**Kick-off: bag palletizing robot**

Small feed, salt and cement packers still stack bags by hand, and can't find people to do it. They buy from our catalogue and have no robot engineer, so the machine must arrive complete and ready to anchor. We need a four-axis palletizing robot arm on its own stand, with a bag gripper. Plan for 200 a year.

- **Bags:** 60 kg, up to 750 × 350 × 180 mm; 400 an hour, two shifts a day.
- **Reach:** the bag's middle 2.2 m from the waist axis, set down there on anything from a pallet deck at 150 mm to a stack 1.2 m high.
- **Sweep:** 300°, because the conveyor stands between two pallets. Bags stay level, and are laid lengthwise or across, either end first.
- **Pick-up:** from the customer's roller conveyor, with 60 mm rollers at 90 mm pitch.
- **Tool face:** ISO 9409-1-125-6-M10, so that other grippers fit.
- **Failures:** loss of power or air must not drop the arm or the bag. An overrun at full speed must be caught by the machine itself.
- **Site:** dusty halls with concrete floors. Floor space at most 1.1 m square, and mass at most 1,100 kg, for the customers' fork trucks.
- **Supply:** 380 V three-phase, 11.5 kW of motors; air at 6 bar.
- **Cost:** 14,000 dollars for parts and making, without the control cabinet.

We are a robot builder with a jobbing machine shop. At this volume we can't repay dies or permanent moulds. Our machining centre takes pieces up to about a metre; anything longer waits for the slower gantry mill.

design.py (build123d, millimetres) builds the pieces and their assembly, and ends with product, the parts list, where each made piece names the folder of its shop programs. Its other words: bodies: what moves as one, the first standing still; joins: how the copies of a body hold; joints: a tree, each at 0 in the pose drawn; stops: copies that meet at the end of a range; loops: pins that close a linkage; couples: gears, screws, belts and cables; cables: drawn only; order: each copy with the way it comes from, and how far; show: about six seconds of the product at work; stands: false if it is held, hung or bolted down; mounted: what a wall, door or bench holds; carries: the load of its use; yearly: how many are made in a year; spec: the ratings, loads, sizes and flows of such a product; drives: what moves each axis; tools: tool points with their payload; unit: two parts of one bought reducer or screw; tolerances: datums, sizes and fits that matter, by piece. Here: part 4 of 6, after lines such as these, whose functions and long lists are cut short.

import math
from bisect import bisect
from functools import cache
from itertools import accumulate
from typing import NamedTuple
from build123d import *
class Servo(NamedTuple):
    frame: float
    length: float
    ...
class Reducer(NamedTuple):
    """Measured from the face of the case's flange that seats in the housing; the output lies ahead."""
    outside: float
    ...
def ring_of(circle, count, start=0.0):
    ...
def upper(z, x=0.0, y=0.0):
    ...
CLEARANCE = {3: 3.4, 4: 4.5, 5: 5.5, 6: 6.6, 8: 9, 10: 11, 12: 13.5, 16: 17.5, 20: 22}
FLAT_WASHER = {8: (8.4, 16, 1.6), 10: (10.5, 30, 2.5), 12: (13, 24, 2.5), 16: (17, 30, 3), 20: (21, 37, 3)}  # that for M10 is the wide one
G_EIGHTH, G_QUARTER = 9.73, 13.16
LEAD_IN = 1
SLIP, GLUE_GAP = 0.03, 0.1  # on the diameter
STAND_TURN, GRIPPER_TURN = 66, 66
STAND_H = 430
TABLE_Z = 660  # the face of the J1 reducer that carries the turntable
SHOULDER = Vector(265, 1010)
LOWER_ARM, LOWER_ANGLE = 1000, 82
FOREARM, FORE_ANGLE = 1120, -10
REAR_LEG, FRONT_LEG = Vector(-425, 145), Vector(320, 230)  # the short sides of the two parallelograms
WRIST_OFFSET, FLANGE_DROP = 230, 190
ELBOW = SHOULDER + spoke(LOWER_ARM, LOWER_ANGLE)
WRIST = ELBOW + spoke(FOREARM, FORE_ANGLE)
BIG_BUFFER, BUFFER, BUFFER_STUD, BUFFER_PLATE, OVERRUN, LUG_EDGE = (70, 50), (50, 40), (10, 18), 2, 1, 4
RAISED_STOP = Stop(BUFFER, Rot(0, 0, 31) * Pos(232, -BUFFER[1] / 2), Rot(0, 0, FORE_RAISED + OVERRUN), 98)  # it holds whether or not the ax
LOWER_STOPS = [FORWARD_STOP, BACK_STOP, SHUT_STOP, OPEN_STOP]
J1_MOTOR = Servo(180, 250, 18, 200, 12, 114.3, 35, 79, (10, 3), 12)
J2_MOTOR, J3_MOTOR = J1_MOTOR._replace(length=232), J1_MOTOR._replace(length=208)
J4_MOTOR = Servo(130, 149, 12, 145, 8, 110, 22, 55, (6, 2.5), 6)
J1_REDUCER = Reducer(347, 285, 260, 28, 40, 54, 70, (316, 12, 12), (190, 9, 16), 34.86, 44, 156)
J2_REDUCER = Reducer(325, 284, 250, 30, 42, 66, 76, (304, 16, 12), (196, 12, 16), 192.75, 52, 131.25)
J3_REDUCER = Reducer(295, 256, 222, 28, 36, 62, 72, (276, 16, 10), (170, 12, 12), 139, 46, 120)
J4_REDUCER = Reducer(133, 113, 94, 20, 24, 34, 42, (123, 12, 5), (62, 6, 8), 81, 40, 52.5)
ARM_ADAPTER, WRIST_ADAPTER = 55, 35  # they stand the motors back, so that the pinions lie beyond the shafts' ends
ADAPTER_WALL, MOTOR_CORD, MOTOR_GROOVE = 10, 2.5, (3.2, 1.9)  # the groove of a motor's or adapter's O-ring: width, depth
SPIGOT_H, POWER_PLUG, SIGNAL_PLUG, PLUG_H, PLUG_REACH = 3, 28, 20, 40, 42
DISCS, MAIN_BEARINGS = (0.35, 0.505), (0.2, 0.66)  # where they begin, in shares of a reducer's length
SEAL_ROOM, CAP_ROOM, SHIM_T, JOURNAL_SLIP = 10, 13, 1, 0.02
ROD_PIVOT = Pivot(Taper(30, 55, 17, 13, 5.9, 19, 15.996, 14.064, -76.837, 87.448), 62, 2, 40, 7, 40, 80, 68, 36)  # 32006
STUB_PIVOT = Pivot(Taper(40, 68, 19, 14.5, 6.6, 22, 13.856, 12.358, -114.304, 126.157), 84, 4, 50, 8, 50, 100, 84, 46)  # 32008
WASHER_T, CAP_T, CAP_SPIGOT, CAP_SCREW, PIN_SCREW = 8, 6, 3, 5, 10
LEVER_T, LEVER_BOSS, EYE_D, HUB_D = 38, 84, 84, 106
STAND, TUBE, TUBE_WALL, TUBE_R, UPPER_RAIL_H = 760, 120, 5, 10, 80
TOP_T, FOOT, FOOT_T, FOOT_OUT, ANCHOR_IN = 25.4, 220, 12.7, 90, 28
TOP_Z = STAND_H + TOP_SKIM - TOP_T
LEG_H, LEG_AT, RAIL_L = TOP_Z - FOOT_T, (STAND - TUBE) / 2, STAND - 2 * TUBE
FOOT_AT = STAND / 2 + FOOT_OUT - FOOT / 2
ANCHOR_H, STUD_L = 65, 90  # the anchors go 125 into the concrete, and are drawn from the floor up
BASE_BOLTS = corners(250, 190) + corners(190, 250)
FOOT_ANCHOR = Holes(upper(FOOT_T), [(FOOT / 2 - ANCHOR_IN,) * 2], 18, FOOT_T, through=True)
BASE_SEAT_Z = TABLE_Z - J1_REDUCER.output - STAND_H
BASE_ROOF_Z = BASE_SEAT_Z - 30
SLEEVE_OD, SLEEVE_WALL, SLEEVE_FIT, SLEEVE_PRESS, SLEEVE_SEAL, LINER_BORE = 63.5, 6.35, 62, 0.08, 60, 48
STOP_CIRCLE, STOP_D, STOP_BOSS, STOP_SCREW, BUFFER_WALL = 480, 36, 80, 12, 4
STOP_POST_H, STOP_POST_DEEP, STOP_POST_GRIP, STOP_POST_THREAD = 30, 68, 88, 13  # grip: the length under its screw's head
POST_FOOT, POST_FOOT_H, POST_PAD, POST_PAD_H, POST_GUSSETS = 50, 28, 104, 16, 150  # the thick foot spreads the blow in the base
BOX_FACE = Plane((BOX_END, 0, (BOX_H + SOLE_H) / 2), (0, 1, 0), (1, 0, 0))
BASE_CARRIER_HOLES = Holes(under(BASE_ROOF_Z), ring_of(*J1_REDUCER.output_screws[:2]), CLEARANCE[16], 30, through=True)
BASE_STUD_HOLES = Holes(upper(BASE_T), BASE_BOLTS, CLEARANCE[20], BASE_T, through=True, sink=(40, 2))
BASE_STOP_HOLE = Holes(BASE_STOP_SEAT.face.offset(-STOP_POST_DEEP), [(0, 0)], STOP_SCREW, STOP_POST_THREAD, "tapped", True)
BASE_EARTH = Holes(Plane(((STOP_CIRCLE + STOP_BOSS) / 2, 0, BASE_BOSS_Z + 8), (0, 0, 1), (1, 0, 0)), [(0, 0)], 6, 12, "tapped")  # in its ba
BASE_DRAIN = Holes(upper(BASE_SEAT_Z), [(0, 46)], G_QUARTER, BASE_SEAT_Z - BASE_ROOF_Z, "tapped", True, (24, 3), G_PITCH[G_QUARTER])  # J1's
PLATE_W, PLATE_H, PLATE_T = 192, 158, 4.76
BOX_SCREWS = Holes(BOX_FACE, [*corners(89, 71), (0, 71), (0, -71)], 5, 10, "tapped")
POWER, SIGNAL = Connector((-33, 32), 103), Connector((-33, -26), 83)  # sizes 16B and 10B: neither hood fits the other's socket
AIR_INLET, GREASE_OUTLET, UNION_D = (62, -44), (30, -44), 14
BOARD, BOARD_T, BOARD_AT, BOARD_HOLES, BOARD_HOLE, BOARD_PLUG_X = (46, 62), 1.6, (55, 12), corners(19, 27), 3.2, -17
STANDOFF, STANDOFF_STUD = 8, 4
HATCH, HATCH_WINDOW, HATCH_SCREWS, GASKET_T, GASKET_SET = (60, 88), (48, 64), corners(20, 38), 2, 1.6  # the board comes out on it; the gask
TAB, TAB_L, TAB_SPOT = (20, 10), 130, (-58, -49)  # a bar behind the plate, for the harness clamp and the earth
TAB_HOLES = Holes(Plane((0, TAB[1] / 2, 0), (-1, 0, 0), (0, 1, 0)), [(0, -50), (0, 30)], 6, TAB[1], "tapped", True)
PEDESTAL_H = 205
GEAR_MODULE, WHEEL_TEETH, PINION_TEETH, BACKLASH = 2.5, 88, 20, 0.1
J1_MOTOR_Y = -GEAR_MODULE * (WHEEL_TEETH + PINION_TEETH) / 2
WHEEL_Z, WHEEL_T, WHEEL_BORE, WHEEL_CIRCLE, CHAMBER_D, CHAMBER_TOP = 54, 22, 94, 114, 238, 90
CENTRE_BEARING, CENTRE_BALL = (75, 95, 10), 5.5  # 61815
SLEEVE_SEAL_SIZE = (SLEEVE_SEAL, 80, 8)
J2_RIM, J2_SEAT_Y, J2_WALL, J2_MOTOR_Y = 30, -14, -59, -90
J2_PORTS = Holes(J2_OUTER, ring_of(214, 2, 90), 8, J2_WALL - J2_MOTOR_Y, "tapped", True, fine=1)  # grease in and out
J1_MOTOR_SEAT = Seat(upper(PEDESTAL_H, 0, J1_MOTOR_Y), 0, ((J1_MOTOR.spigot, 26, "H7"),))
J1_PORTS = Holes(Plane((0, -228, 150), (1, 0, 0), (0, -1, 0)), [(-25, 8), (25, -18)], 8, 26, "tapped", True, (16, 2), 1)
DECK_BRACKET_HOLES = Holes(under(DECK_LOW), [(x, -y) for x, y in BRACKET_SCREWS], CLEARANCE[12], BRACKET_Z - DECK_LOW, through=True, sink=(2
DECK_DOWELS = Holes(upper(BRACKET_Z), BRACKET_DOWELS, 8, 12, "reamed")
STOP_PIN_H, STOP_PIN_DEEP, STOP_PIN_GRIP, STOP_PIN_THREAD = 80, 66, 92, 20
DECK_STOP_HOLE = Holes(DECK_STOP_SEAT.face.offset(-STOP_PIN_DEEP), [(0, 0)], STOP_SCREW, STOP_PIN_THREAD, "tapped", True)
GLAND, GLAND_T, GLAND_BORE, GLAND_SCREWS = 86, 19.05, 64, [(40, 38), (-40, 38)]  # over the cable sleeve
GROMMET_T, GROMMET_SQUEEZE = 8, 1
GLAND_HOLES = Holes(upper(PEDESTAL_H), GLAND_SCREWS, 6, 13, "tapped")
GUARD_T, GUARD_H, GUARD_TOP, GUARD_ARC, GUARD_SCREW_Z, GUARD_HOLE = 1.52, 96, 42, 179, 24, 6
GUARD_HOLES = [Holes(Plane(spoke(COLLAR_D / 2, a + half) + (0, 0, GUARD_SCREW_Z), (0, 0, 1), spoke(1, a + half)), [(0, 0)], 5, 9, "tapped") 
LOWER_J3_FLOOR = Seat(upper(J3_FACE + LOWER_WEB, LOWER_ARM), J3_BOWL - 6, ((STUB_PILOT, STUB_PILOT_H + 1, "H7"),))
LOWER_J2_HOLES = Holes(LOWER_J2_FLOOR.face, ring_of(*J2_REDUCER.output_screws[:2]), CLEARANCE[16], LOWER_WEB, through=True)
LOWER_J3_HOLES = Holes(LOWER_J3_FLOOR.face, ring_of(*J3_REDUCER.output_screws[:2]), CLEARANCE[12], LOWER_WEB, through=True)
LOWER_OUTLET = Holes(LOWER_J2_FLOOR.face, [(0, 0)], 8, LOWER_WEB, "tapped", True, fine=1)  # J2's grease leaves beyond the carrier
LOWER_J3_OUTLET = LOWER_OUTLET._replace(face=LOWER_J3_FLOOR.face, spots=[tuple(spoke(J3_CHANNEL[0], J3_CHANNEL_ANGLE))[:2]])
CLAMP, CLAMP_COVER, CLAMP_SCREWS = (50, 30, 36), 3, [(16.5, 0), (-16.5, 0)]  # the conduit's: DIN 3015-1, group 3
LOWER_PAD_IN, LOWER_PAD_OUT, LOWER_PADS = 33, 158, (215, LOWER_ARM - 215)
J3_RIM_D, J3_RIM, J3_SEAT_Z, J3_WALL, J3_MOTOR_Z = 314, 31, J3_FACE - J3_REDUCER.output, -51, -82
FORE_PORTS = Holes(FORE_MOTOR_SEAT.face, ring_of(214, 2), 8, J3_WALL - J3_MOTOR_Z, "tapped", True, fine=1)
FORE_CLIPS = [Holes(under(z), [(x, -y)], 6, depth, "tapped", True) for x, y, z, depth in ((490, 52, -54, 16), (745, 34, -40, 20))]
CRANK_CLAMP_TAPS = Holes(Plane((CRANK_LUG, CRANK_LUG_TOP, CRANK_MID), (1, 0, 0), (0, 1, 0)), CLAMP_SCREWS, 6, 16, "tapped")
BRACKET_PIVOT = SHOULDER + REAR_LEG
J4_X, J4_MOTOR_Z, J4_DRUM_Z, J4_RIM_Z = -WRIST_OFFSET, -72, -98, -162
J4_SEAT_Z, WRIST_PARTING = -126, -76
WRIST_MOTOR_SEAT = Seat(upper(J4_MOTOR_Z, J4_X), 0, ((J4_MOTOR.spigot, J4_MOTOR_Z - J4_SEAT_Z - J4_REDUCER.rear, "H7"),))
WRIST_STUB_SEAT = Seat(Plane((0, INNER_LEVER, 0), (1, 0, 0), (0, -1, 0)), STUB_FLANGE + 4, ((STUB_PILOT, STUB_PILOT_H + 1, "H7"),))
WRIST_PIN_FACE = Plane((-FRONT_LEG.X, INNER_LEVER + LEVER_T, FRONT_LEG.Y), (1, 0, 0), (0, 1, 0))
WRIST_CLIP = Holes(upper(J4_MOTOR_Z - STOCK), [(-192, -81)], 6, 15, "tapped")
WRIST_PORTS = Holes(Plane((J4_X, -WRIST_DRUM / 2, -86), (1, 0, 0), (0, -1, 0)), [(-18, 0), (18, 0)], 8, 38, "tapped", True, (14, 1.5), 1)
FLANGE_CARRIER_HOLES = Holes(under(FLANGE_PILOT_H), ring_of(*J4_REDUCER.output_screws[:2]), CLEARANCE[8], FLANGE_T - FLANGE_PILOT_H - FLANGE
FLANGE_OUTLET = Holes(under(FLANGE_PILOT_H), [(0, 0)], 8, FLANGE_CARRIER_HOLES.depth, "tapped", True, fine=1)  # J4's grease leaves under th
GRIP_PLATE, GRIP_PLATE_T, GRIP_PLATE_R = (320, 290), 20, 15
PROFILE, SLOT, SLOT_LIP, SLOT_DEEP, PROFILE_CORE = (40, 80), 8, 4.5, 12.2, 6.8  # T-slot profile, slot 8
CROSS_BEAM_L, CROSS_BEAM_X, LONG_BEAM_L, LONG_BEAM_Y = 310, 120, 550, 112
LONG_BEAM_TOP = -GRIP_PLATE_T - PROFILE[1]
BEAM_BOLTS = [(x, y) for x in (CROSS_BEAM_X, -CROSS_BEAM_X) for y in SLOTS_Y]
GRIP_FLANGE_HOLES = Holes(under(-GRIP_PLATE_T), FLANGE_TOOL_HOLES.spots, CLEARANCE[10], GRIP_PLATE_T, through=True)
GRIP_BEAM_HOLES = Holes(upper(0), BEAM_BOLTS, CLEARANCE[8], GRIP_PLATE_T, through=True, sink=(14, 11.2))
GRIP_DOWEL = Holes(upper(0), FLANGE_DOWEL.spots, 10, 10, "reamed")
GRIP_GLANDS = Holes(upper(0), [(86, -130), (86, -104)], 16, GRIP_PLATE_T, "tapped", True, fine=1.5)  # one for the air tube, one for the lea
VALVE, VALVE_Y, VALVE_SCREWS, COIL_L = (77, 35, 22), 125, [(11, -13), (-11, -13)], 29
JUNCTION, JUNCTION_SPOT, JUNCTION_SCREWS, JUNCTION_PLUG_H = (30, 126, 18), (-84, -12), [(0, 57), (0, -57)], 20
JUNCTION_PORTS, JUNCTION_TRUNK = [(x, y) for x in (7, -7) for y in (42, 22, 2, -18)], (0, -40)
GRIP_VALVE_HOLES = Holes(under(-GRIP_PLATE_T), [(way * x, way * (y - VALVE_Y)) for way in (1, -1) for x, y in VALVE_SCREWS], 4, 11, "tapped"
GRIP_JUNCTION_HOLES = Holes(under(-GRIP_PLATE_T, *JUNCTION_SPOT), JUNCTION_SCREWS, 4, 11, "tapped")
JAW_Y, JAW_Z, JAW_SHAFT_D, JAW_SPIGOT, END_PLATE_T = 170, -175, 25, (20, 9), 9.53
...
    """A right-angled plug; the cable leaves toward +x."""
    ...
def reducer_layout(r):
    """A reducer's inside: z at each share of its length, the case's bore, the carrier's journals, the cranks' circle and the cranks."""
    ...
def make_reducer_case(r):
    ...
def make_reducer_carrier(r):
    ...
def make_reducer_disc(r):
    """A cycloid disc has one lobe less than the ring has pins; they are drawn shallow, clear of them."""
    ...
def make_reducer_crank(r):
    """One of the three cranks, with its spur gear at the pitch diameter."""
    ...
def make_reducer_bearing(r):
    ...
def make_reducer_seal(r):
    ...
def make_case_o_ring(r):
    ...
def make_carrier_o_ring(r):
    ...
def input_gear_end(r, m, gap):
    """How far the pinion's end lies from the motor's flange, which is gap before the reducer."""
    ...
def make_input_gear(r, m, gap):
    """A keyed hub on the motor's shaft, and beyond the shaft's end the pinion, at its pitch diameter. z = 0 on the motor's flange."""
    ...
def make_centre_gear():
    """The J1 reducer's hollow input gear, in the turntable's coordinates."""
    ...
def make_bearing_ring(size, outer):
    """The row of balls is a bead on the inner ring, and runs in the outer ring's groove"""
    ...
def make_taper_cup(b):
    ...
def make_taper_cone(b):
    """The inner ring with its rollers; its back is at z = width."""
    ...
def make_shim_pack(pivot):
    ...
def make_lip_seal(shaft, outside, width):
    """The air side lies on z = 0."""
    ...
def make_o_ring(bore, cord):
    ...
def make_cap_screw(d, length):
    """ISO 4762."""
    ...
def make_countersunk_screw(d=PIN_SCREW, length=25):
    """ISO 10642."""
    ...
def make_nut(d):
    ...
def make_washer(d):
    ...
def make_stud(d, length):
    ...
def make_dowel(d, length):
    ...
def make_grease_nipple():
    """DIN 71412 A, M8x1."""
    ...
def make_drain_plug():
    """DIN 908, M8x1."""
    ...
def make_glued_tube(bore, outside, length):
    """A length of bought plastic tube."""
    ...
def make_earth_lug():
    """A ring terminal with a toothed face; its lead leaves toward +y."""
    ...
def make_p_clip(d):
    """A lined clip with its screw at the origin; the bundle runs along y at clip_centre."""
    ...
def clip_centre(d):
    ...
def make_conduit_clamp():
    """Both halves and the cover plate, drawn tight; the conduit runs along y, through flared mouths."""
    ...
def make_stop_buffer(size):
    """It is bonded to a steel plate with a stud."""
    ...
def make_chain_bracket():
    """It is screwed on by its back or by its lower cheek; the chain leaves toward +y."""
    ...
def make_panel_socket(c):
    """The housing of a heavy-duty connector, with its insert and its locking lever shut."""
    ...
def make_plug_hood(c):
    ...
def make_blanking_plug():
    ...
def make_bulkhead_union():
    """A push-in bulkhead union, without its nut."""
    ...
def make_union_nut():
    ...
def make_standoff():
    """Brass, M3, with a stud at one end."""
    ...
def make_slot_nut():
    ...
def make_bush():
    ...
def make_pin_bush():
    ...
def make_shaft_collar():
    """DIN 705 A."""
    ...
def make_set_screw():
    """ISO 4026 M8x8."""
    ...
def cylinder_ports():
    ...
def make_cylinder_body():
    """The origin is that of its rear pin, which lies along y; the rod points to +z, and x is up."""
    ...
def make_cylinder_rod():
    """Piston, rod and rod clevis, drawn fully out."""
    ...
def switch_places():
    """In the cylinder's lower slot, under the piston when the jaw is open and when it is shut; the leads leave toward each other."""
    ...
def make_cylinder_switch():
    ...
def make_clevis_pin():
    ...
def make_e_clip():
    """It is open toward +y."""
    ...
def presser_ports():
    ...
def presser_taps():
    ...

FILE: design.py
@cache
def make_presser_body():
    """The rods leave it at z = 0, toward +z."""
    length = PRESSER[2]
    with BuildPart() as body:
        with BuildSketch():
            RectangleRounded(*PRESSER[:2], 3)
            with Locations((0, PRESSER_GUIDE_Y), (0, -PRESSER_GUIDE_Y)):
                Circle(PRESSER_GUIDE / 2 + 0.03, mode=Mode.SUBTRACT)
        extrude(amount=-length)
        add([rod(PRESSER_BORE, PRESSER_CAP - length, -PRESSER_CAP), rod(PRESSER_ROD + 0.1, -PRESSER_CAP, 0)], mode=Mode.SUBTRACT)
        add([*(rod(G_EIGHTH, -8, 0, port) for port in presser_ports()), *(rod(6, -12, 0, tap) for tap in presser_taps())], mode=Mode.SUBTRACT)
    return body.part


@cache
def make_presser_rod():
    """Piston, rod, guide rods and yoke, drawn fully in."""
    top = PRESSER_CAP - PRESSER[2]
    with BuildPart() as slide:
        with BuildSketch(Plane.XY.offset(YOKE_GAP)):
            RectangleRounded(*YOKE[:2], 3)
            with Locations(*YOKE_SCREWS):
                Circle(3, mode=Mode.SUBTRACT)
        extrude(amount=YOKE[2])
        add([rod(PRESSER_BORE - 0.1, top, -PRESSER_CAP - PRESSER_STROKE), rod(PRESSER_ROD, top, YOKE_GAP)])
        add([rod(PRESSER_GUIDE, -PRESSER[2], YOKE_GAP, upper(0, 0, y)) for y in (PRESSER_GUIDE_Y, -PRESSER_GUIDE_Y)])
    return slide.part


def stub_length(size):
    """Of a fitting's thread."""
    return 6 if size == G_EIGHTH else 8

@cache
def make_air_elbow(outlets=1, size=G_QUARTER, knob=0):
    """Push-in, swivelling; its tubes of 8 leave toward +x. A throttle's screw or a vent button stands on top by knob."""
    heights, d = [ELBOW_H + k * ELBOW_STEP for k in range(outlets)], max(size + 1.2, 14.2)
    with BuildPart() as elbow:
        add([rod(size, -stub_length(size), 0), rod(d, 0, heights[-1] + 7), *(rod(13.4, 0, ELBOW_REACH, Plane((0, 0, z), z_dir=(1, 0, 0))) for z in heights)])
        add(rod(9, heights[-1], heights[-1] + 7 + knob))
        with BuildSketch():
            RegularPolygon(d / 2 + 1.3, 6, major_radius=False)
        extrude(amount=6)
        add([rod(6, -8, heights[-1]), *(rod(AIR_TUBE, -4, ELBOW_REACH, Plane((0, 0, z), z_dir=(1, 0, 0))) for z in heights)], mode=Mode.SUBTRACT)
    return elbow.part


def valve_ports():
    """Outlets A and B, and the supply."""
    return [Plane((x, side * VALVE[1] / 2, VALVE[2] / 2), (1, 0, 0), (0, side, 0)) for x, side in ((11.25, 1), (-11.25, 1), (0, -1))]


def exhaust_ports():
    return [Plane((x, -VALVE[1] / 2, VALVE[2] / 2), (1, 0, 0), (0, -1, 0)) for x in (19.5, -19.5)]


@cache
def make_silencer():
    """Sintered bronze in a brass body, G1/8."""
    with BuildPart() as silencer:
        with BuildSketch():
            RegularPolygon(6.5, 6, major_radius=False, rotation=30)
        extrude(amount=4)
        add([rod(G_EIGHTH, -6, 0), rod(11, 4, 7)])
        add(rod(6, -6, 4), mode=Mode.SUBTRACT)
    return silencer.part


@cache
def make_valve_body():
    with BuildPart() as body:
        Box(*VALVE, align=(Align.CENTER, Align.CENTER, Align.MIN))
        add([rod(4.3, 0, VALVE[2], upper(0, x, y)) for x, y in VALVE_SCREWS] + [rod(G_QUARTER, -10, 0, port) for port in valve_ports()], mode=Mode.SUBTRACT)
        add([rod(G_EIGHTH, -8, 0, port) for port in exhaust_ports()], mode=Mode.SUBTRACT)
    return body.part


@cache
def make_valve_coil():
    """From the valve's end toward +x, with its nut, and its plug toward +y."""
    half = VALVE[2] / 2
    with BuildPart() as coil:
        add([block((0, COIL_L), (-14.5, 14.5), (-half, half)), block((2.5, COIL_L - 2.5), (14.5, 42.5), (1 - half, half - 1)), rod(14, COIL_L, COIL_L + 8, Plane.YZ)])
    return coil.part


def make_junction_box():
    """With the plugs of its leads in it."""
    top = JUNCTION[2]
    with BuildPart() as box:
        with BuildSketch():
            RectangleRounded(*JUNCTION[:2], 4)
            with Locations(*JUNCTION_SCREWS):
                Circle(CLEARANCE[4] / 2, mode=Mode.SUBTRACT)
        extrude(amount=top)
        add([rod(15 if spot == JUNCTION_TRUNK else 10, top, top + JUNCTION_PLUG_H, upper(0, *spot)) for spot in (*JUNCTION_PORTS, JUNCTION_TRUNK)])
    return box.part


@cache
def make_lead_gland(line):
    """Drawn tight on its line."""
    with BuildPart() as gland:
        add(turned([(0, -GLAND_THREAD), (GRIP_GLANDS.d / 2, -GLAND_THREAD), (GRIP_GLANDS.d / 2, 0), (9.5, 0), (9.5, GLAND_H - 5), (6.5, GLAND_H), (0, GLAND_H)]))
        with BuildSketch():
            RegularPolygon(10, 6, major_radius=False)
        extrude(amount=4)
        add(rod(line, -GLAND_THREAD, GLAND_H), mode=Mode.SUBTRACT)
    return gland.part


# ======================================================================================================== places

def side(at, turn=0.0):
    """The side frame, at a point of the linkage."""
    return Plane((0, 0, 0), (-1, 0, 0), (0, 1, 0)).location * Pos(at.X, at.Y) * Rot(0, 0, turn)


def athwart(x, y=0.0, z=0.0):
    """For the gripper's plates and bars: their z runs along the bag."""
    return Plane((x, y, z), (0, 1, 0), (1, 0, 0)).location


def lift(z):
    return Pos(0, 0, z)


FLIP = Rot(180, 0, 0)
STAND_AT = Rot(0, 0, STAND_TURN)
STAND_SIDES = [STAND_AT * Rot(0, 0, 90 * k) for k in range(4)]
TOP_AT = STAND_AT * lift(TOP_Z)
FEET = [at * Pos(FOOT_AT, FOOT_AT) for at in STAND_SIDES]
ANCHORS = [at * place for at in FEET for place in FOOT_ANCHOR.places()]
BASE_AT = STAND_AT * lift(STAND_H)
BASE_NUTS = [BASE_AT * place for place in BASE_STUD_HOLES.places()]
PLATE_AT = BASE_AT * BOX_FACE.location
PLUGS = [PLATE_AT * Pos(*c.at, PLATE_T) for c in (POWER, SIGNAL)]
HATCH_AT = PLATE_AT * Pos(*BOARD_AT, PLATE_T + GASKET_SET)
BOARD_POSTS = [HATCH_AT * place * FLIP for place in BOARD_TAPS.places(-PLATE_T)]
TAB_AT = PLATE_AT * Pos(*TAB_SPOT, -TAB_L / 2)
BUNDLE_CLIP_AT, EARTH_AT = TAB_AT * TAB_HOLES.places()[0], TAB_AT * TAB_HOLES.places(turn=180)[1]
INSERT_AT = BUNDLE_CLIP_AT * Plane(clip_centre(BUNDLE), (0, 0, 1), (0, -1, 0)).location * lift(-INSERT_T / 2)
BASE_EARTH_AT = BASE_AT * BASE_EARTH.places()[0]
DRAIN_ELBOW_AT = BASE_AT * Pos(*BASE_DRAIN.spots[0], BASE_ROOF_Z) * FLIP * Rot(0, 0, -15)
TABLE_AT = lift(TABLE_Z)
STOP_POST_AT, STOP_PIN_AT = BASE_AT * BASE_STOP_HOLE.face.location, TABLE_AT * DECK_STOP_HOLE.face.location
BRACKET_AT = side(BRACKET_PIVOT)
LOWER_AT, FORE_AT, CRANK_AT = side(SHOULDER, LOWER_ANGLE), side(ELBOW, FORE_ANGLE), side(ELBOW)
REAR_ROD_AT, FRONT_ROD_AT = side(BRACKET_PIVOT, LOWER_ANGLE), side(ELBOW + FRONT_LEG, FORE_ANGLE)
WRIST_AT = Pos(-WRIST.X, 0, WRIST.Y)
FLANGE_AT = WRIST_AT * Pos(J4_X, 0, -FLANGE_DROP) * Rot(0, 0, GRIPPER_TURN)
HALF_TOOTH = Rot(0, 0, 180 / PINION_TEETH)


class Drive(NamedTuple):
    """A motor and its reducer, with the places of their fixed and turning parts."""
    servo: Servo
    reducer: Reducer
    motor: Location
    rotor: Location
    case: Location
    carrier: Location
    plug_turn: float
    adapter: float = 0

    @property
    def gap(self):
        return (self.case.position - self.motor.position).length - self.reducer.rear

    def o_rings(self):
        """Of the motor, then of its adapter."""
        return [self.motor * lift(z - MOTOR_GROOVE[1] / 2) for z in (0, self.adapter)]

    def gear_screw(self):
        return self.rotor * lift(input_gear_end(self.reducer, self.servo, self.gap))

    def motor_bearings(self):
        return [self.motor * lift(z) for z in (-self.servo.flange, servo_layout(self.servo)[0] + 4)]

    def sockets(self):
        return [self.motor * face.location * Rot(0, 0, self.plug_turn) for face, _ in servo_sockets(self.servo)]

    def motor_screws(self):
        return [self.motor * Pos(x, y, -self.servo.flange) * FLIP for x, y in ring_of(self.servo.circle, 4, 45)]

    def at_shares(self, frame, *shares):
        return [frame * lift(reducer_layout(self.reducer)[0](share)) for share in shares]

    def cranks(self):
        return [self.carrier * Pos(x, y) for x, y in ring_of(reducer_layout(self.reducer)[3], 3)]

    def case_screws(self):
        return [self.case * Pos(x, y, self.reducer.flange) for x, y in ring_of(*self.reducer.case_screws[:2])]


J1_FLANGE = TABLE_AT * J1_MOTOR_SEAT.face.location
J2_FLANGE, J3_FLANGE = side(SHOULDER, 180) * lift(J2_MOTOR_Y - ARM_ADAPTER), FORE_AT * lift(J3_MOTOR_Z - ARM_ADAPTER)
J4_FLANGE = WRIST_AT * WRIST_MOTOR_SEAT.face.location * lift(WRIST_ADAPTER) * FLIP
J1 = Drive(J1_MOTOR, J1_REDUCER, J1_FLANGE * Rot(0, 0, 90) * FLIP, J1_FLANGE * HALF_TOOTH * FLIP, TABLE_AT * FLIP * Rot(0, 0, 15), STAND_AT * TABLE_AT * FLIP, 90)
J2 = Drive(J2_MOTOR, J2_REDUCER, J2_FLANGE, J2_FLANGE, side(SHOULDER) * lift(J2_SEAT_Y), LOWER_AT * lift(J2_SEAT_Y), 90, ARM_ADAPTER)
J3 = Drive(J3_MOTOR, J3_REDUCER, J3_FLANGE, J3_FLANGE, FORE_AT * lift(J3_SEAT_Z), LOWER_AT * Pos(LOWER_ARM, 0, J3_SEAT_Z), -135, ARM_ADAPTER)
J4 = Drive(J4_MOTOR, J4_REDUCER, J4_FLANGE, J4_FLANGE, WRIST_AT * Pos(J4_X, 0, J4_SEAT_Z) * FLIP, FLANGE_AT * lift(J4_SEAT_Z + FLANGE_DROP) * FLIP, -90, WRIST_ADAPTER)
PINION_AT = TABLE_AT * Pos(0, J1_MOTOR_Y, PINION_Z) * HALF_TOOTH

# Each pivot's z leads from its lever into its eye. Rod pivots: bracket, crank's rear, crank's front, wrist. Stub pivots: crank, wrist.
ROD_PIVOTS = [BRACKET_AT * BRACKET_LEVER[0].face.location, *(CRANK_AT * lever[0].face.location for lever in CRANK_LEVERS), WRIST_AT * WRIST_PIN_FACE.location]
ROD_EYES = [at * eye.location for at, eyes in ((REAR_ROD_AT, REAR_ROD_EYES), (FRONT_ROD_AT, FRONT_ROD_EYES)) for eye in eyes]
STUBS = [LOWER_AT * LOWER_J3_FLOOR.face.location, WRIST_AT * WRIST_STUB_SEAT.face.location]
STUB_EYES = [CRANK_AT * CRANK_EYE[0].face.location, FORE_AT * FORE_EYE[0].face.location]


def in_eyes(eyes, *depths):
    """Places at these depths in each eye, looking away from its lever; at a negative depth, looking back at it."""
    return [eye * lift(-abs(depth)) * (FLIP if depth > 0 else Location()) for eye in eyes for depth in depths]


PORTS = [(TABLE_AT, J1_PORTS), (TABLE_AT, J2_PORTS), (FORE_AT, FORE_PORTS), (WRIST_AT, WRIST_PORTS)]
OUTLETS = [LOWER_AT * LOWER_OUTLET.places()[0], FLANGE_AT * FLANGE_OUTLET.places()[0], LOWER_AT * LOWER_J3_OUTLET.places()[0]]
BUFFERS = [*(LOWER_AT * stop.tap.face.location for stop in LOWER_STOPS), CRANK_AT * RAISED_STOP.tap.face.location]
HOLDER_AT = J3.motor * ADAPTER_TAPS.face.location
CLAMPS = [*(LOWER_AT * Pos(x, 0, LOWER_PAD_OUT) * Rot(0, 0, -90) for x in LOWER_PADS), CRANK_AT * CRANK_CLAMP_TAPS.face.location, HOLDER_AT * HOLDER_CLAMP_AT * lift(HOLDER_T)]
FORE_CLIP_AT, WRIST_CLIP_AT = [FORE_AT * clip.places(turn=90)[0] for clip in FORE_CLIPS], WRIST_AT * WRIST_CLIP.places(turn=90)[0]
DRUM_AT = WRIST_AT * Pos(J4_X, 0, -FLANGE_DROP)
DRUM_SCREWS = [DRUM_AT * taps.places((NECK_AT_SCREWS - DRUM_D) / 2 + 8)[0] for taps in DRUM_TAPS[:3]]
CHAIN_BRACKETS = [DRUM_AT * CHAIN_ENDS[0], FLANGE_AT * CHAIN_ENDS[1]]
CHAIN_SCREWS = [DRUM_AT * DRUM_TAPS[3].places(CHAIN_CHEEK)[0], FLANGE_AT * TRAY_HOLES[3].places(CHAIN_CHEEK)[0]]

HALVES = [FLANGE_AT, FLANGE_AT * Rot(0, 0, 180)]
ENDS = [at * athwart(LONG_BEAM_L / 2) for at in HALVES]
JAWS = [at * Pos(0, JAW_Y, JAW_Z) for at in HALVES]
DRIVE_ARMS, SWING_ARMS = ([at * athwart(x - SWING_T / 2) for at in JAWS] for x in (DRIVE_X, -DRIVE_X))
BUSHES = [at * Rot(0, 0, turn) * athwart(SWING_X + SWING_T / 2) for at in JAWS for turn in (180, 0)]
JAW_COLLARS = [at * lift(BUSH[4] + END_PLAY) for at in BUSHES]
CYLINDER_LUGS = [at * athwart(DRIVE_X - SWING_T / 2) for at in HALVES]
LUG_SCREWS = [at * place for at in CYLINDER_LUGS for place in LUG_TAPS.places(PROFILE[0])]
CYLINDERS = [at * Pos(DRIVE_X, *CYLINDER_PIVOT) * Rot(-90 - CYLINDER_TILT, 0, 0) * Rot(0, 0, -90) for at in HALVES]
CYLINDER_PINS = [*(at * athwart(DRIVE_X, *HORN_PIN) * Rot(0, 180, 0) for at in JAWS), *(at * athwart(DRIVE_X, *CYLINDER_PIVOT) * Rot(0, 180, 0) for at in HALVES)]  # in the horns, then in the lugs
CYLINDER_THROTTLES = [at * port.location * Rot(0, 0, turn) for at in CYLINDERS for port, turn in zip(cylinder_ports(), (20, -45))]
SWITCHES = [at * place for at in CYLINDERS for place in switch_places()]
PRESSERS = [at * Pos((LONG_BEAM_L - PRESSER[0]) / 2, 0, PRESSER_Z) * FLIP for at in HALVES]
PRESSER_THROTTLES = [at * port.location * Rot(0, 0, turn) for at, turns in zip(PRESSERS, ((0, 60), (180, 120))) for port, turn in zip(presser_ports(), turns)]
PADS = [at * lift(YOKE_GAP + YOKE[2]) for at in PRESSERS]
VALVES = [at * Pos(0, VALVE_Y, -GRIP_PLATE_T) * FLIP for at in HALVES]  # the jaws', then the pressers'
COILS = [at * Pos(0, 0, VALVE[2] / 2) * Rot(0, turn, 0) * Pos(VALVE[0] / 2, 0) for at in VALVES for turn in (0, 180)]
OUTLET_ELBOWS = [at * port.location * Rot(0, 0, -90) for at in VALVES for port in valve_ports()[:2]]
SUPPLY_ELBOWS = [at * valve_ports()[2].location * Rot(0, 0, turn) for at, turn in zip(VALVES, (0, 180))]
JUNCTION_AT, GLANDS = FLANGE_AT * GRIP_JUNCTION_HOLES.face.location, [FLANGE_AT * place for place in GRIP_GLANDS.places(TRAY_T)]


if __name__ == "__main__":
    foot_plate, leg, lower_rail, upper_rail, neck_guard = make_foot_plate(), make_leg(), make_lower_rail(), make_upper_rail(), make_neck_guard()
    rod_pin, rod_spacer, rod_washer, rod_cap = make_rod_pin(), make_rod_spacer(), make_rod_washer(), make_rod_cap()
    stub_shaft, stub_spacer, stub_washer, stub_cap = make_stub_shaft(), make_stub_spacer(), make_stub_washer(), make_stub_cap()
    cross_beam, long_beam, end_plate, jaw_shaft = make_cross_beam(), make_long_beam(), make_end_plate(), make_jaw_shaft()
    swing_arm, drive_arm, jaw_rail, finger, cylinder_lug = make_swing_arm(), make_drive_arm(), make_jaw_rail(), make_finger(), make_cylinder_lug()
    arm_adapter, presser_pad, pad_face = make_arm_adapter(), make_presser_pad(), make_pad_face()
    assembly = Compound(children=[
        *[at * foot_plate for at in FEET],  # Foot plate
        *[at * Pos(LEG_AT, LEG_AT, FOOT_T + LEG_H / 2) * leg for at in STAND_SIDES],  # Leg
        *[at * Pos(0, LEG_AT, FOOT_T + TUBE / 2) * Rot(0, 90, 0) * lower_rail for at in STAND_SIDES],  # Lower rail
        *[at * Pos(0, LEG_AT, TOP_Z - UPPER_RAIL_H / 2) * Rot(0, 90, 0) * upper_rail for at in STAND_SIDES],  # Upper rail
        TOP_AT * make_top_plate(),  # Top plate-1
        *[at * lift(ANCHOR_H - FOOT_T) * make_stud(16, ANCHOR_H) for at in ANCHORS],  # Anchor
        *[at * make_washer(16) for at in ANCHORS],  # Anchor washer
        *[at * lift(FLAT_WASHER[16][2]) * make_nut(16) for at in ANCHORS],  # Anchor nut
        *[TOP_AT * Pos(x, y, STUD_L) * make_stud(20, STUD_L) for x, y in BASE_BOLTS],  # Base stud
        *[at * make_washer(20) for at in BASE_NUTS],  # Base washer
        *[at * lift(FLAT_WASHER[20][2]) * make_nut(20) for at in BASE_NUTS],  # Base nut

        BASE_AT * make_base(),  # Base-1
        BASE_AT * lift(BASE_SEAT_Z) * make_cable_sleeve(),  # Cable sleeve-1
        BASE_AT * lift(BASE_SEAT_Z + SLEEVE[0][0][1]) * make_glued_tube(LINER_BORE, SLEEVE_OD - 2 * SLEEVE_WALL - GLUE_GAP, SLEEVE_L - SLEEVE[0][0][1]),  # Sleeve liner-1
        *[BASE_AT * place * make_cap_screw(16, 55) for place in BASE_CARRIER_HOLES.places()],  # J1 carrier screw
        STOP_POST_AT * make_stop_post(),  # Stop post-1
        STOP_POST_AT * lift(STOP_POST_GRIP) * make_cap_screw(STOP_SCREW, 100),  # Stop post screw-1
        STOP_POST_AT * lift(STOP_POST_DEEP + POST_FOOT_H) * make_glued_tube(STOP_D + GLUE_GAP, STOP_D + 2 * BUFFER_WALL, STOP_POST_H),  # Waist buffer-1
        PLATE_AT * make_connector_plate(),  # Connector plate-1
        *[BASE_AT * place * make_cap_screw(5, 12) for place in BOX_SCREWS.places(PLATE_T)],  # Plate screw
        TAB_AT * make_harness_tab(),  # Harness tab-1
        BUNDLE_CLIP_AT * make_p_clip(BUNDLE),  # Harness clamp-1
        INSERT_AT * make_harness_insert(),  # Harness insert-1
        BUNDLE_CLIP_AT * lift(CLIP_T) * make_cap_screw(6, 10),  # Harness screw-1
        *[at * make_earth_lug() for at in (EARTH_AT, BASE_EARTH_AT)],  # Earth lug
        *[at * lift(1) * make_cap_screw(6, 10) for at in (EARTH_AT, BASE_EARTH_AT)],  # Earth screw
        PLUGS[0] * make_panel_socket(POWER),  # Power socket-1
        PLUGS[0] * make_plug_hood(POWER),  # Power hood-1
        PLUGS[1] * make_panel_socket(SIGNAL),  # Signal socket-1
        PLUGS[1] * make_plug_hood(SIGNAL),  # Signal hood-1
        *[PLATE_AT * place * make_cap_screw(4, 8) for place in SOCKET_TAPS.places(4)],  # Socket screw
        PLATE_AT * Pos(*AIR_INLET) * make_bulkhead_union(),  # Air inlet-1
        PLATE_AT * Pos(*AIR_INLET) * make_union_nut(),  # Air inlet nut-1
        DRAIN_ELBOW_AT * make_air_elbow(),  # Drain elbow-1
        PLATE_AT * Pos(*GREASE_OUTLET) * make_bulkhead_union(),  # Grease outlet-1
        PLATE_AT * Pos(*GREASE_OUTLET) * make_union_nut(),  # Grease outlet nut-1
        PLATE_AT * Pos(*GREASE_OUTLET, PLATE_T + 16) * make_blanking_plug(),  # Blanking plug-1
        HATCH_AT * lift(-GASKET_SET) * make_hatch_gasket(),  # Hatch gasket-1
        HATCH_AT * make_battery_hatch(),  # Battery hatch-1
        *[HATCH_AT * Pos(x, y, PLATE_T) * make_cap_screw(4, 10) for x, y in HATCH_SCREWS],  # Hatch screw
        *[at * make_standoff() for at in BOARD_POSTS],  # Standoff
        HATCH_AT * lift(-STANDOFF) * FLIP * make_battery_board(),  # Battery board-1
        *[at * lift(STANDOFF + BOARD_T) * make_cap_screw(3, 6) for at in BOARD_POSTS],  # Board screw

        TABLE_AT * make_turntable(),  # Turntable-1
        J1.motor * make_servo_frame(J1_MOTOR),  # J1 motor frame-1
        J1.motor * make_rating_plate(J1_MOTOR),  # J1 rating plate-1
        J1.motor * make_servo_stator(J1_MOTOR),  # J1 stator-1
        J1.rotor * make_servo_rotor(J1_MOTOR),  # J1 rotor-1
        *[at * make_servo_bearing(J1_MOTOR) for at in J1.motor_bearings()],  # J1 motor bearing
        J1.motor * make_servo_brake(J1_MOTOR),  # J1 brake-1
        J1.motor * make_servo_encoder(J1_MOTOR),  # J1 encoder-1
        J1.sockets()[0] * make_servo_plug(POWER_PLUG),  # J1 power plug-1
        J1.sockets()[1] * make_servo_plug(SIGNAL_PLUG),  # J1 encoder plug-1
        J1.o_rings()[0] * make_o_ring(*J1_MOTOR.o_ring),  # J1 motor O-ring-1
        *[at * make_cap_screw(12, 35) for at in J1.motor_screws()],  # J1 motor screw
        J1.case * make_reducer_case(J1_REDUCER),  # J1 reducer case-1
        J1.carrier * make_reducer_carrier(J1_REDUCER),  # J1 carrier-1
        *[at * make_reducer_disc(J1_REDUCER) for at in J1.at_shares(J1.carrier, *DISCS)],  # J1 cycloid disc
        *[at * make_reducer_crank(J1_REDUCER) for at in J1.cranks()],  # J1 reducer crank
        *[at * make_reducer_bearing(J1_REDUCER) for at in J1.at_shares(J1.case, *MAIN_BEARINGS)],  # J1 main bearing
        J1.case * lift(J1_REDUCER.front) * FLIP * make_reducer_seal(J1_REDUCER),  # J1 reducer seal-1

        J1.case * make_case_o_ring(J1_REDUCER),  # J1 case O-ring-1
        J1.carrier * make_carrier_o_ring(J1_REDUCER),  # J1 carrier O-ring-1
        *[at * make_cap_screw(12, 50) for at in J1.case_screws()],  # J1 case screw
        TABLE_AT * make_centre_gear(),  # J1 centre gear-1
        TABLE_AT * lift(WHEEL_Z) * make_j1_wheel(),  # J1 wheel-1
        *[TABLE_AT * place * make_cap_screw(8, 30) for place in WHEEL_HOLES.places(WHEEL_Z)],  # Wheel screw
        TABLE_AT * lift(CHAMBER_TOP) * make_bearing_ring(CENTRE_BEARING, False),  # Centre bearing inner ring-1
        TABLE_AT * lift(CHAMBER_TOP) * make_bearing_ring(CENTRE_BEARING, True),  # Centre bearing outer ring-1
        PINION_AT * make_j1_pinion(),  # J1 pinion-1
        PINION_AT * lift(PINION_SINK) * FLIP * make_cap_screw(12, 80),  # Pinion screw-1
        TABLE_AT * lift(PEDESTAL_H) * FLIP * make_lip_seal(*SLEEVE_SEAL_SIZE),  # Sleeve seal-1
        *[TABLE_AT * Rot(0, 0, half) * neck_guard for half in (0, 180)],  # Neck guard
        *[TABLE_AT * hole.places(GUARD_T)[0] * make_cap_screw(5, 8) for hole in GUARD_HOLES],  # Guard screw
        STOP_PIN_AT * make_stop_pin(),  # Stop pin-1
        STOP_PIN_AT * lift(STOP_PIN_GRIP) * make_cap_screw(STOP_SCREW, 110),  # Stop pin screw-1
        TABLE_AT * lift(PEDESTAL_H) * make_harness_gland(),  # Harness gland-1
        TABLE_AT * lift(PEDESTAL_H + GLAND_T - GROMMET_T) * make_harness_grommet(),  # Harness grommet-1
        *[TABLE_AT * place * make_cap_screw(6, 30) for place in GLAND_HOLES.places(GLAND_T)],  # Gland screw
        BRACKET_AT * make_rod_bracket(),  # Rod bracket-1
        *[TABLE_AT * place * make_dowel(8, 24) for place in DECK_DOWELS.places(-DECK_DOWELS.depth)],  # Bracket dowel
        *[TABLE_AT * place * make_cap_screw(12, 45) for place in DECK_BRACKET_HOLES.places()],  # Bracket screw

        LOWER_AT * make_lower_arm(),  # Lower arm-1
        J2.motor * make_servo_frame(J2_MOTOR),  # J2 motor frame-1
        J2.motor * make_rating_plate(J2_MOTOR),  # J2 rating plate-1
        J2.motor * make_servo_stator(J2_MOTOR),  # J2 stator-1
        J2.rotor * make_servo_rotor(J2_MOTOR),  # J2 rotor-1
        *[at * make_servo_bearing(J2_MOTOR) for at in J2.motor_bearings()],  # J2 motor bearing
        J2.motor * make_servo_brake(J2_MOTOR),  # J2 brake-1
        J2.motor * make_servo_encoder(J2_MOTOR),  # J2 encoder-1
        J2.sockets()[0] * make_servo_plug(POWER_PLUG),  # J2 power plug-1
        J2.sockets()[1] * make_servo_plug(SIGNAL_PLUG),  # J2 encoder plug-1
        *[at * make_o_ring(*J2_MOTOR.o_ring) for at in J2.o_rings()],  # J2 motor O-ring
        J2.motor * arm_adapter,  # Arm adapter-1
        *[at * make_cap_screw(12, 90) for at in J2.motor_screws()],  # J2 motor screw
        J2.case * make_reducer_case(J2_REDUCER),  # J2 reducer case-1
        J2.carrier * make_reducer_carrier(J2_REDUCER),  # J2 carrier-1
        *[at * make_reducer_disc(J2_REDUCER) for at in J2.at_shares(J2.carrier, *DISCS)],  # J2 cycloid disc
        *[at * make_reducer_crank(J2_REDUCER) for at in J2.cranks()],  # J2 reducer crank
        *[at * make_reducer_bearing(J2_REDUCER) for at in J2.at_shares(J2.case, *MAIN_BEARINGS)],  # J2 main bearing
        J2.case * lift(J2_REDUCER.front) * FLIP * make_reducer_seal(J2_REDUCER),  # J2 reducer seal-1
        J2.case * make_case_o_ring(J2_REDUCER),  # J2 case O-ring-1
        J2.carrier * make_carrier_o_ring(J2_REDUCER),  # J2 carrier O-ring-1
        *[at * make_cap_screw(12, 50) for at in J2.case_screws()],  # J2 case screw
        J2.rotor * make_input_gear(J2_REDUCER, J2_MOTOR, J2.gap),  # J2 input gear-1
        J2.gear_screw() * make_cap_screw(12, 50),  # J2 gear screw-1
        *[LOWER_AT * place * make_washer(16) for place in LOWER_J2_HOLES.places()],  # J2 carrier washer
        *[LOWER_AT * place * make_cap_screw(16, 50) for place in LOWER_J2_HOLES.places(FLAT_WASHER[16][2])],  # J2 carrier screw
        BUFFERS[0] * make_stop_buffer(BIG_BUFFER),  # Shoulder buffer-1
        *[at * make_stop_buffer(BUFFER) for at in BUFFERS[1:]],  # Stop buffer

        FORE_AT * make_forearm(),  # Forearm-1
        J3.motor * make_servo_frame(J3_MOTOR),  # J3 motor frame-1
        J3.motor * make_rating_plate(J3_MOTOR),  # J3 rating plate-1
        J3.motor * make_servo_stator(J3_MOTOR),  # J3 stator-1
        J3.rotor * make_servo_rotor(J3_MOTOR),  # J3 rotor-1
        *[at * make_servo_bearing(J3_MOTOR) for at in J3.motor_bearings()],  # J3 motor bearing
        J3.motor * make_servo_brake(J3_MOTOR),  # J3 brake-1
        J3.motor * make_servo_encoder(J3_MOTOR),  # J3 encoder-1
        J3.sockets()[0] * make_servo_plug(POWER_PLUG),  # J3 power plug-1
        J3.sockets()[1] * make_servo_plug(SIGNAL_PLUG),  # J3 encoder plug-1
        *[at * make_o_ring(*J3_MOTOR.o_ring) for at in J3.o_rings()],  # J3 motor O-ring
        J3.motor * arm_adapter,  # Arm adapter-2
        *[at * make_cap_screw(12, 90) for at in J3.motor_screws()],  # J3 motor screw
        J3.case * make_reducer_case(J3_REDUCER),  # J3 reducer case-1
        J3.carrier * make_reducer_carrier(J3_REDUCER),  # J3 carrier-1
        *[at * make_reducer_disc(J3_REDUCER) for at in J3.at_shares(J3.carrier, *DISCS)],  # J3 cycloid disc
        *[at * make_reducer_crank(J3_REDUCER) for at in J3.cranks()],  # J3 reducer crank
        *[at * make_reducer_bearing(J3_REDUCER) for at in J3.at_shares(J3.case, *MAIN_BEARINGS)],  # J3 main bearing
        J3.case * lift(J3_REDUCER.front) * FLIP * make_reducer_seal(J3_REDUCER),  # J3 reducer seal-1
        J3.case * make_case_o_ring(J3_REDUCER),  # J3 case O-ring-1
        J3.carrier * make_carrier_o_ring(J3_REDUCER),  # J3 carrier O-ring-1
        *[at * make_cap_screw(10, 50) for at in J3.case_screws()],  # J3 case screw
        J3.rotor * make_input_gear(J3_REDUCER, J3_MOTOR, J3.gap),  # J3 input gear-1
        J3.gear_screw() * make_cap_screw(12, 50),  # J3 gear screw-1
        *[LOWER_AT * place * make_washer(12) for place in LOWER_J3_HOLES.places()],  # J3 carrier washer
        *[LOWER_AT * place * make_cap_screw(12, 45) for place in LOWER_J3_HOLES.places(FLAT_WASHER[12][2])],  # J3 carrier screw

        WRIST_AT * make_wrist_housing(),  # Wrist housing-1
        J4.motor * make_servo_frame(J4_MOTOR),  # J4 motor frame-1
        J4.motor * make_rating_plate(J4_MOTOR),  # J4 rating plate-1
        J4.motor * make_servo_stator(J4_MOTOR),  # J4 stator-1
        J4.rotor * make_servo_rotor(J4_MOTOR),  # J4 rotor-1
        *[at * make_servo_bearing(J4_MOTOR) for at in J4.motor_bearings()],  # J4 motor bearing
        J4.motor * make_servo_brake(J4_MOTOR),  # J4 brake-1
        J4.motor * make_servo_encoder(J4_MOTOR),  # J4 encoder-1
        J4.sockets()[0] * make_servo_plug(POWER_PLUG),  # J4 power plug-1
        J4.sockets()[1] * make_servo_plug(SIGNAL_PLUG),  # J4 encoder plug-1
        *[at * make_o_ring(*J4_MOTOR.o_ring) for at in J4.o_rings()],  # J4 motor O-ring
        J4.motor * make_wrist_adapter(),  # Wrist adapter-1
        *[at * make_cap_screw(8, 60) for at in J4.motor_screws()],  # J4 motor screw
        J4.case * make_reducer_case(J4_REDUCER),  # J4 reducer case-1
        J4.carrier * make_reducer_carrier(J4_REDUCER),  # J4 carrier-1
        *[at * make_reducer_disc(J4_REDUCER) for at in J4.at_shares(J4.carrier, *DISCS)],  # J4 cycloid disc
        *[at * make_reducer_crank(J4_REDUCER) for at in J4.cranks()],  # J4 reducer crank
        *[at * make_reducer_bearing(J4_REDUCER) for at in J4.at_shares(J4.case, *MAIN_BEARINGS)],  # J4 main bearing
        J4.case * lift(J4_REDUCER.front) * FLIP * make_reducer_seal(J4_REDUCER),  # J4 reducer seal-1
        J4.case * make_case_o_ring(J4_REDUCER),  # J4 case O-ring-1
        J4.carrier * make_carrier_o_ring(J4_REDUCER),  # J4 carrier O-ring-1
        *[at * make_cap_screw(5, 30) for at in J4.case_screws()],  # J4 case screw
        J4.rotor * make_input_gear(J4_REDUCER, J4_MOTOR, J4.gap),  # J4 input gear-1
        J4.gear_screw() * make_cap_screw(6, 30),  # J4 gear screw-1
        FLANGE_AT * make_tool_flange(),  # Tool flange-1
        *[FLANGE_AT * place * make_cap_screw(8, 20) for place in FLANGE_CARRIER_HOLES.places()],  # J4 carrier screw

        CRANK_AT * make_bell_crank(),  # Bell crank-1
        REAR_ROD_AT * make_rear_rod(),  # Rear rod-1
        FRONT_ROD_AT * make_front_rod(),  # Front rod-1
        *[at * rod_pin for at in ROD_PIVOTS],  # Rod pin
        *[at * lift(-LEVER_T) * FLIP * rod_washer for at in ROD_PIVOTS],  # Lever washer
        *[at * lift(-LEVER_T - WASHER_T) * FLIP * make_countersunk_screw() for at in ROD_PIVOTS],  # Lever screw
        *[at * make_lip_seal(ROD_PIVOT.collar, ROD_PIVOT.bearing.outside, ROD_PIVOT.seal) for at in in_eyes(ROD_EYES, LEAD_IN)],  # Rod seal
        *[at * make_taper_cup(ROD_PIVOT.bearing) for at in in_eyes(ROD_EYES, -ROD_PIVOT.near, ROD_PIVOT.length - ROD_PIVOT.far)],  # Rod bearing cup
        *[at * make_taper_cone(ROD_PIVOT.bearing) for at in in_eyes(ROD_EYES, -ROD_PIVOT.near, ROD_PIVOT.length - ROD_PIVOT.far)],  # Rod bearing cone
        *[at * rod_spacer for at in in_eyes(ROD_EYES, ROD_PIVOT.near)],  # Rod spacer
        *[at * make_shim_pack(ROD_PIVOT) for at in in_eyes(ROD_EYES, ROD_PIVOT.near + ROD_PIVOT.spacer)],  # Rod shims
        *[at * rod_washer for at in in_eyes(ROD_EYES, ROD_PIVOT.length - CAP_ROOM)],  # Rod washer
        *[at * make_countersunk_screw() for at in in_eyes(ROD_EYES, ROD_PIVOT.length - CAP_ROOM + WASHER_T)],  # Rod end screw
        *[at * rod_cap for at in in_eyes(ROD_EYES, ROD_PIVOT.length)],  # Rod cap
        *[at * place * make_cap_screw(CAP_SCREW, 16) for at in in_eyes(ROD_EYES, ROD_PIVOT.length) for place in cap_holes(ROD_PIVOT).places()],  # Rod cap screw
        *[at * stub_shaft for at in STUBS],  # Stub shaft
        *[at * place * make_cap_screw(8, 20) for at in STUBS for place in STUB_FLANGE_HOLES.places()],  # Stub flange screw
        *[at * make_lip_seal(STUB_PIVOT.collar, STUB_PIVOT.bearing.outside, STUB_PIVOT.seal) for at in in_eyes(STUB_EYES, LEAD_IN)],  # Stub seal
        *[at * make_taper_cup(STUB_PIVOT.bearing) for at in in_eyes(STUB_EYES, -STUB_PIVOT.near, STUB_PIVOT.length - STUB_PIVOT.far)],  # Stub bearing cup
        *[at * make_taper_cone(STUB_PIVOT.bearing) for at in in_eyes(STUB_EYES, -STUB_PIVOT.near, STUB_PIVOT.length - STUB_PIVOT.far)],  # Stub bearing cone
        *[at * stub_spacer for at in in_eyes(STUB_EYES, STUB_PIVOT.near)],  # Stub spacer
        *[at * make_shim_pack(STUB_PIVOT) for at in in_eyes(STUB_EYES, STUB_PIVOT.near + STUB_PIVOT.spacer)],  # Stub shims
        *[at * stub_washer for at in in_eyes(STUB_EYES, STUB_PIVOT.length - CAP_ROOM)],  # Stub washer
        *[at * make_countersunk_screw() for at in in_eyes(STUB_EYES, STUB_PIVOT.length - CAP_ROOM + WASHER_T)],  # Stub end screw
        *[at * stub_cap for at in in_eyes(STUB_EYES, STUB_PIVOT.length)],  # Stub cap
        *[at * place * make_cap_screw(CAP_SCREW, 16) for at in in_eyes(STUB_EYES, STUB_PIVOT.length) for place in cap_holes(STUB_PIVOT).places()],  # Stub cap screw

        *[at * ports.places()[0] * make_grease_nipple() for at, ports in PORTS],  # Grease nipple
        *[at * ports.places()[1] * make_drain_plug() for at, ports in PORTS],  # Drain plug
        *[at * make_drain_plug() for at in OUTLETS],  # Outlet plug
        HOLDER_AT * make_conduit_holder(),  # Conduit holder-1
        *[J3.motor * place * make_cap_screw(6, 16) for place in ADAPTER_TAPS.places(HOLDER_T)],  # Holder screw
        *[at * make_conduit_clamp() for at in CLAMPS],  # Conduit clamp
        *[at * Pos(x, y, CLAMP[2] + CLAMP_COVER) * make_cap_screw(6, 50) for at in CLAMPS for x, y in CLAMP_SCREWS],  # Clamp screw
        *[at * make_p_clip(WRIST_CONDUIT) for at in (*FORE_CLIP_AT, WRIST_CLIP_AT)],  # Forearm clip
        *[at * lift(CLIP_T) * make_cap_screw(6, 16) for at in (*FORE_CLIP_AT, WRIST_CLIP_AT)],  # Clip screw
        DRUM_AT * make_chain_drum(),  # Chain drum-1
        *[at * make_set_screw() for at in DRUM_SCREWS],  # Drum screw
        FLANGE_AT * make_chain_tray(),  # Chain tray-1
        *[FLANGE_AT * place * make_countersunk_screw(4, 12) for place in TRAY_SCREW_HOLES.places()],  # Tray screw
        *[at * make_chain_bracket() for at in CHAIN_BRACKETS],  # Chain bracket
        *[at * make_cap_screw(4, 8) for at in CHAIN_SCREWS],  # Chain screw

        FLANGE_AT * make_gripper_plate(),  # Gripper plate-1
        FLANGE_AT * make_centring_ring(),  # Centring ring-1
        FLANGE_AT * GRIP_DOWEL.places(-GRIP_DOWEL.depth)[0] * make_dowel(10, 20),  # Flange dowel-1
        *[FLANGE_AT * place * make_cap_screw(10, 40) for place in GRIP_FLANGE_HOLES.places()],  # Gripper screw
        *[at * Pos(CROSS_BEAM_X, 0, LONG_BEAM_TOP + PROFILE[1] / 2) * Rot(90, 0, 0) * cross_beam for at in HALVES],  # Cross beam
        *[at * Pos(0, LONG_BEAM_Y, LONG_BEAM_TOP - PROFILE[0] / 2) * Rot(0, 90, 0) * long_beam for at in HALVES],  # Long beam
        *[FLANGE_AT * Pos(x, y, LONG_BEAM_TOP - SLOT_LIP) * make_slot_nut() for x, y in BEAM_BOLTS],  # Slot nut
        *[FLANGE_AT * place * make_cap_screw(8, 100) for place in GRIP_BEAM_HOLES.places()],  # Beam screw
        *[at * end_plate for at in ENDS],  # End plate
        *[at * Pos(y, z, END_PLATE_T) * make_cap_screw(8, 30) for at in ENDS for y, z in END_BEAM_HOLES],  # End plate screw
        *[at * athwart(0) * jaw_shaft for at in JAWS],  # Jaw shaft
        *[at * place * make_washer(10) for at in ENDS for place in END_SHAFT_SEATS.places()],  # Shaft washer
        *[at * place * make_cap_screw(10, 25) for at in ENDS for place in END_SHAFT_SEATS.places(FLAT_WASHER[10][2])],  # Shaft screw
        *[at * swing_arm for at in SWING_ARMS],  # Swing arm
        *[at * drive_arm for at in DRIVE_ARMS],  # Drive arm
        *[at * make_bush() for at in BUSHES],  # Jaw bush
        *[at * make_shaft_collar() for at in JAW_COLLARS],  # Jaw collar
        *[at * athwart(0, JAW_FACE - JAW_RAIL / 2, z) * jaw_rail for at in JAWS for z in JAW_RAIL_Z],  # Jaw rail
        *[at * place * make_cap_screw(8, 16) for pair in zip(DRIVE_ARMS, SWING_ARMS) for at in pair for place in SWING_TAPS.places(JAW_RAIL_WALL)],  # Rail screw
        *[at * Pos((k - FINGERS // 2) * FINGER_PITCH, JAW_FACE + FINGER_D / 2, JAW_RAIL_Z[0] + JAW_RAIL / 2) * Rot(0, 0, 90) * finger for at in JAWS for k in range(FINGERS)],  # Finger
        *[at * cylinder_lug for at in CYLINDER_LUGS],  # Cylinder lug
        *[at * make_washer(8) for at in LUG_SCREWS],  # Lug washer
        *[at * lift(FLAT_WASHER[8][2]) * make_cap_screw(8, 55) for at in LUG_SCREWS],  # Lug screw
        *[at * make_cylinder_body() for at in CYLINDERS],  # Cylinder
        *[at * make_cylinder_rod() for at in CYLINDERS],  # Piston rod
        *[at * COLLAR_SCREW.location * make_set_screw() for at in JAW_COLLARS],  # Collar screw
        *[at * make_pin_bush() for at in CYLINDER_PINS],  # Pin bush
        *[at * lift(CLEVIS_W / 2) * make_clevis_pin() for at in CYLINDER_PINS],  # Clevis pin
        *[at * lift(-CLEVIS_W / 2 - 0.125 - E_CLIP[2]) * make_e_clip() for at in CYLINDER_PINS],  # Clevis clip
        *[at * make_cylinder_switch() for at in SWITCHES],  # Cylinder switch
        *[at * make_air_elbow(knob=12) for at in CYLINDER_THROTTLES],  # Cylinder throttle
        *[at * make_presser_body() for at in PRESSERS],  # Presser
        *[at * make_presser_rod() for at in PRESSERS],  # Presser rod
        *[at * place * make_cap_screw(6, 20) for at in ENDS for place in END_PRESSER_HOLES.places()],  # Presser screw
        *[at * make_air_elbow(size=G_EIGHTH, knob=12) for at in PRESSER_THROTTLES],  # Presser throttle
        *[at * presser_pad for at in PADS],  # Presser pad
        *[at * lift(PAD_T) * pad_face for at in PADS],  # Pad face
        *[at * Pos(x, y, PAD_T) * make_cap_screw(6, 12) for at in PADS for x, y in YOKE_SCREWS],  # Pad screw
        *[at * make_valve_body() for at in VALVES],  # Valve
        *[at * make_valve_coil() for at in COILS],  # Valve coil
        *[FLANGE_AT * place * make_cap_screw(4, 30) for place in GRIP_VALVE_HOLES.places(VALVE[2])],  # Valve screw
        *[at * make_air_elbow(2) for at in OUTLET_ELBOWS],  # Outlet elbow
        *[at * make_air_elbow(knob=5) for at in SUPPLY_ELBOWS],  # Supply elbow
        *[at * port.location * make_silencer() for at in VALVES for port in exhaust_ports()],  # Silencer
        JUNCTION_AT * make_junction_box(),  # Junction box-1
        *[FLANGE_AT * place * make_cap_screw(4, 25) for place in GRIP_JUNCTION_HOLES.places(JUNCTION[2])],  # Junction screw
        GLANDS[0] * make_lead_gland(AIR_TUBE),  # Tube gland-1
        GLANDS[1] * make_lead_gland(ENCODER_LEAD),  # Lead gland-1
    ])


# ======================================================================================================== product

def copies(name, *numbers):
    """The copies of a piece: all up to one number, or those of a list."""
    return [f"{name}-{k}" for k in (numbers[0] if numbers and not isinstance(numbers[0], int) else range(1, (numbers or (1,))[0] + 1))]


def one_each(*names, k=1):
    return [f"{name}-{k}" for name in names]


def share(name, each, k):
    """The k-th lot of a piece that is used in lots."""
    return copies(name, range(each * (k - 1) + 1, each * k + 1))


def point(at, x=0.0, y=0.0, z=0.0):
    return [round(v, 3) for v in (at * Pos(x, y, z)).position]


def way(at, x=0.0, y=0.0, z=1.0):
    return [round(v, 6) for v in ((at * Pos(x, y, z)).position - at.position).normalized()]


UP, DOWN, NEAR, FAR = [0, 0, 1], [0, 0, -1], [0, -1, 0], [0, 1, 0]
RED, ORANGE_RED, WHITE, BLACK, STEEL, BLACKENED, RUBBER = "#e3122b paint", "#d5280f paint", "white paint", "black paint", "steel", "blackened steel", "black rubber"
S235, S355, ALLOY, C45, AL6061, DUCTILE = "mild steel S235", "structural steel S355", "alloy steel 42CrMo4", "steel C45", "aluminium 6061-T6", "ductile iron"
A356 = "aluminium A356"
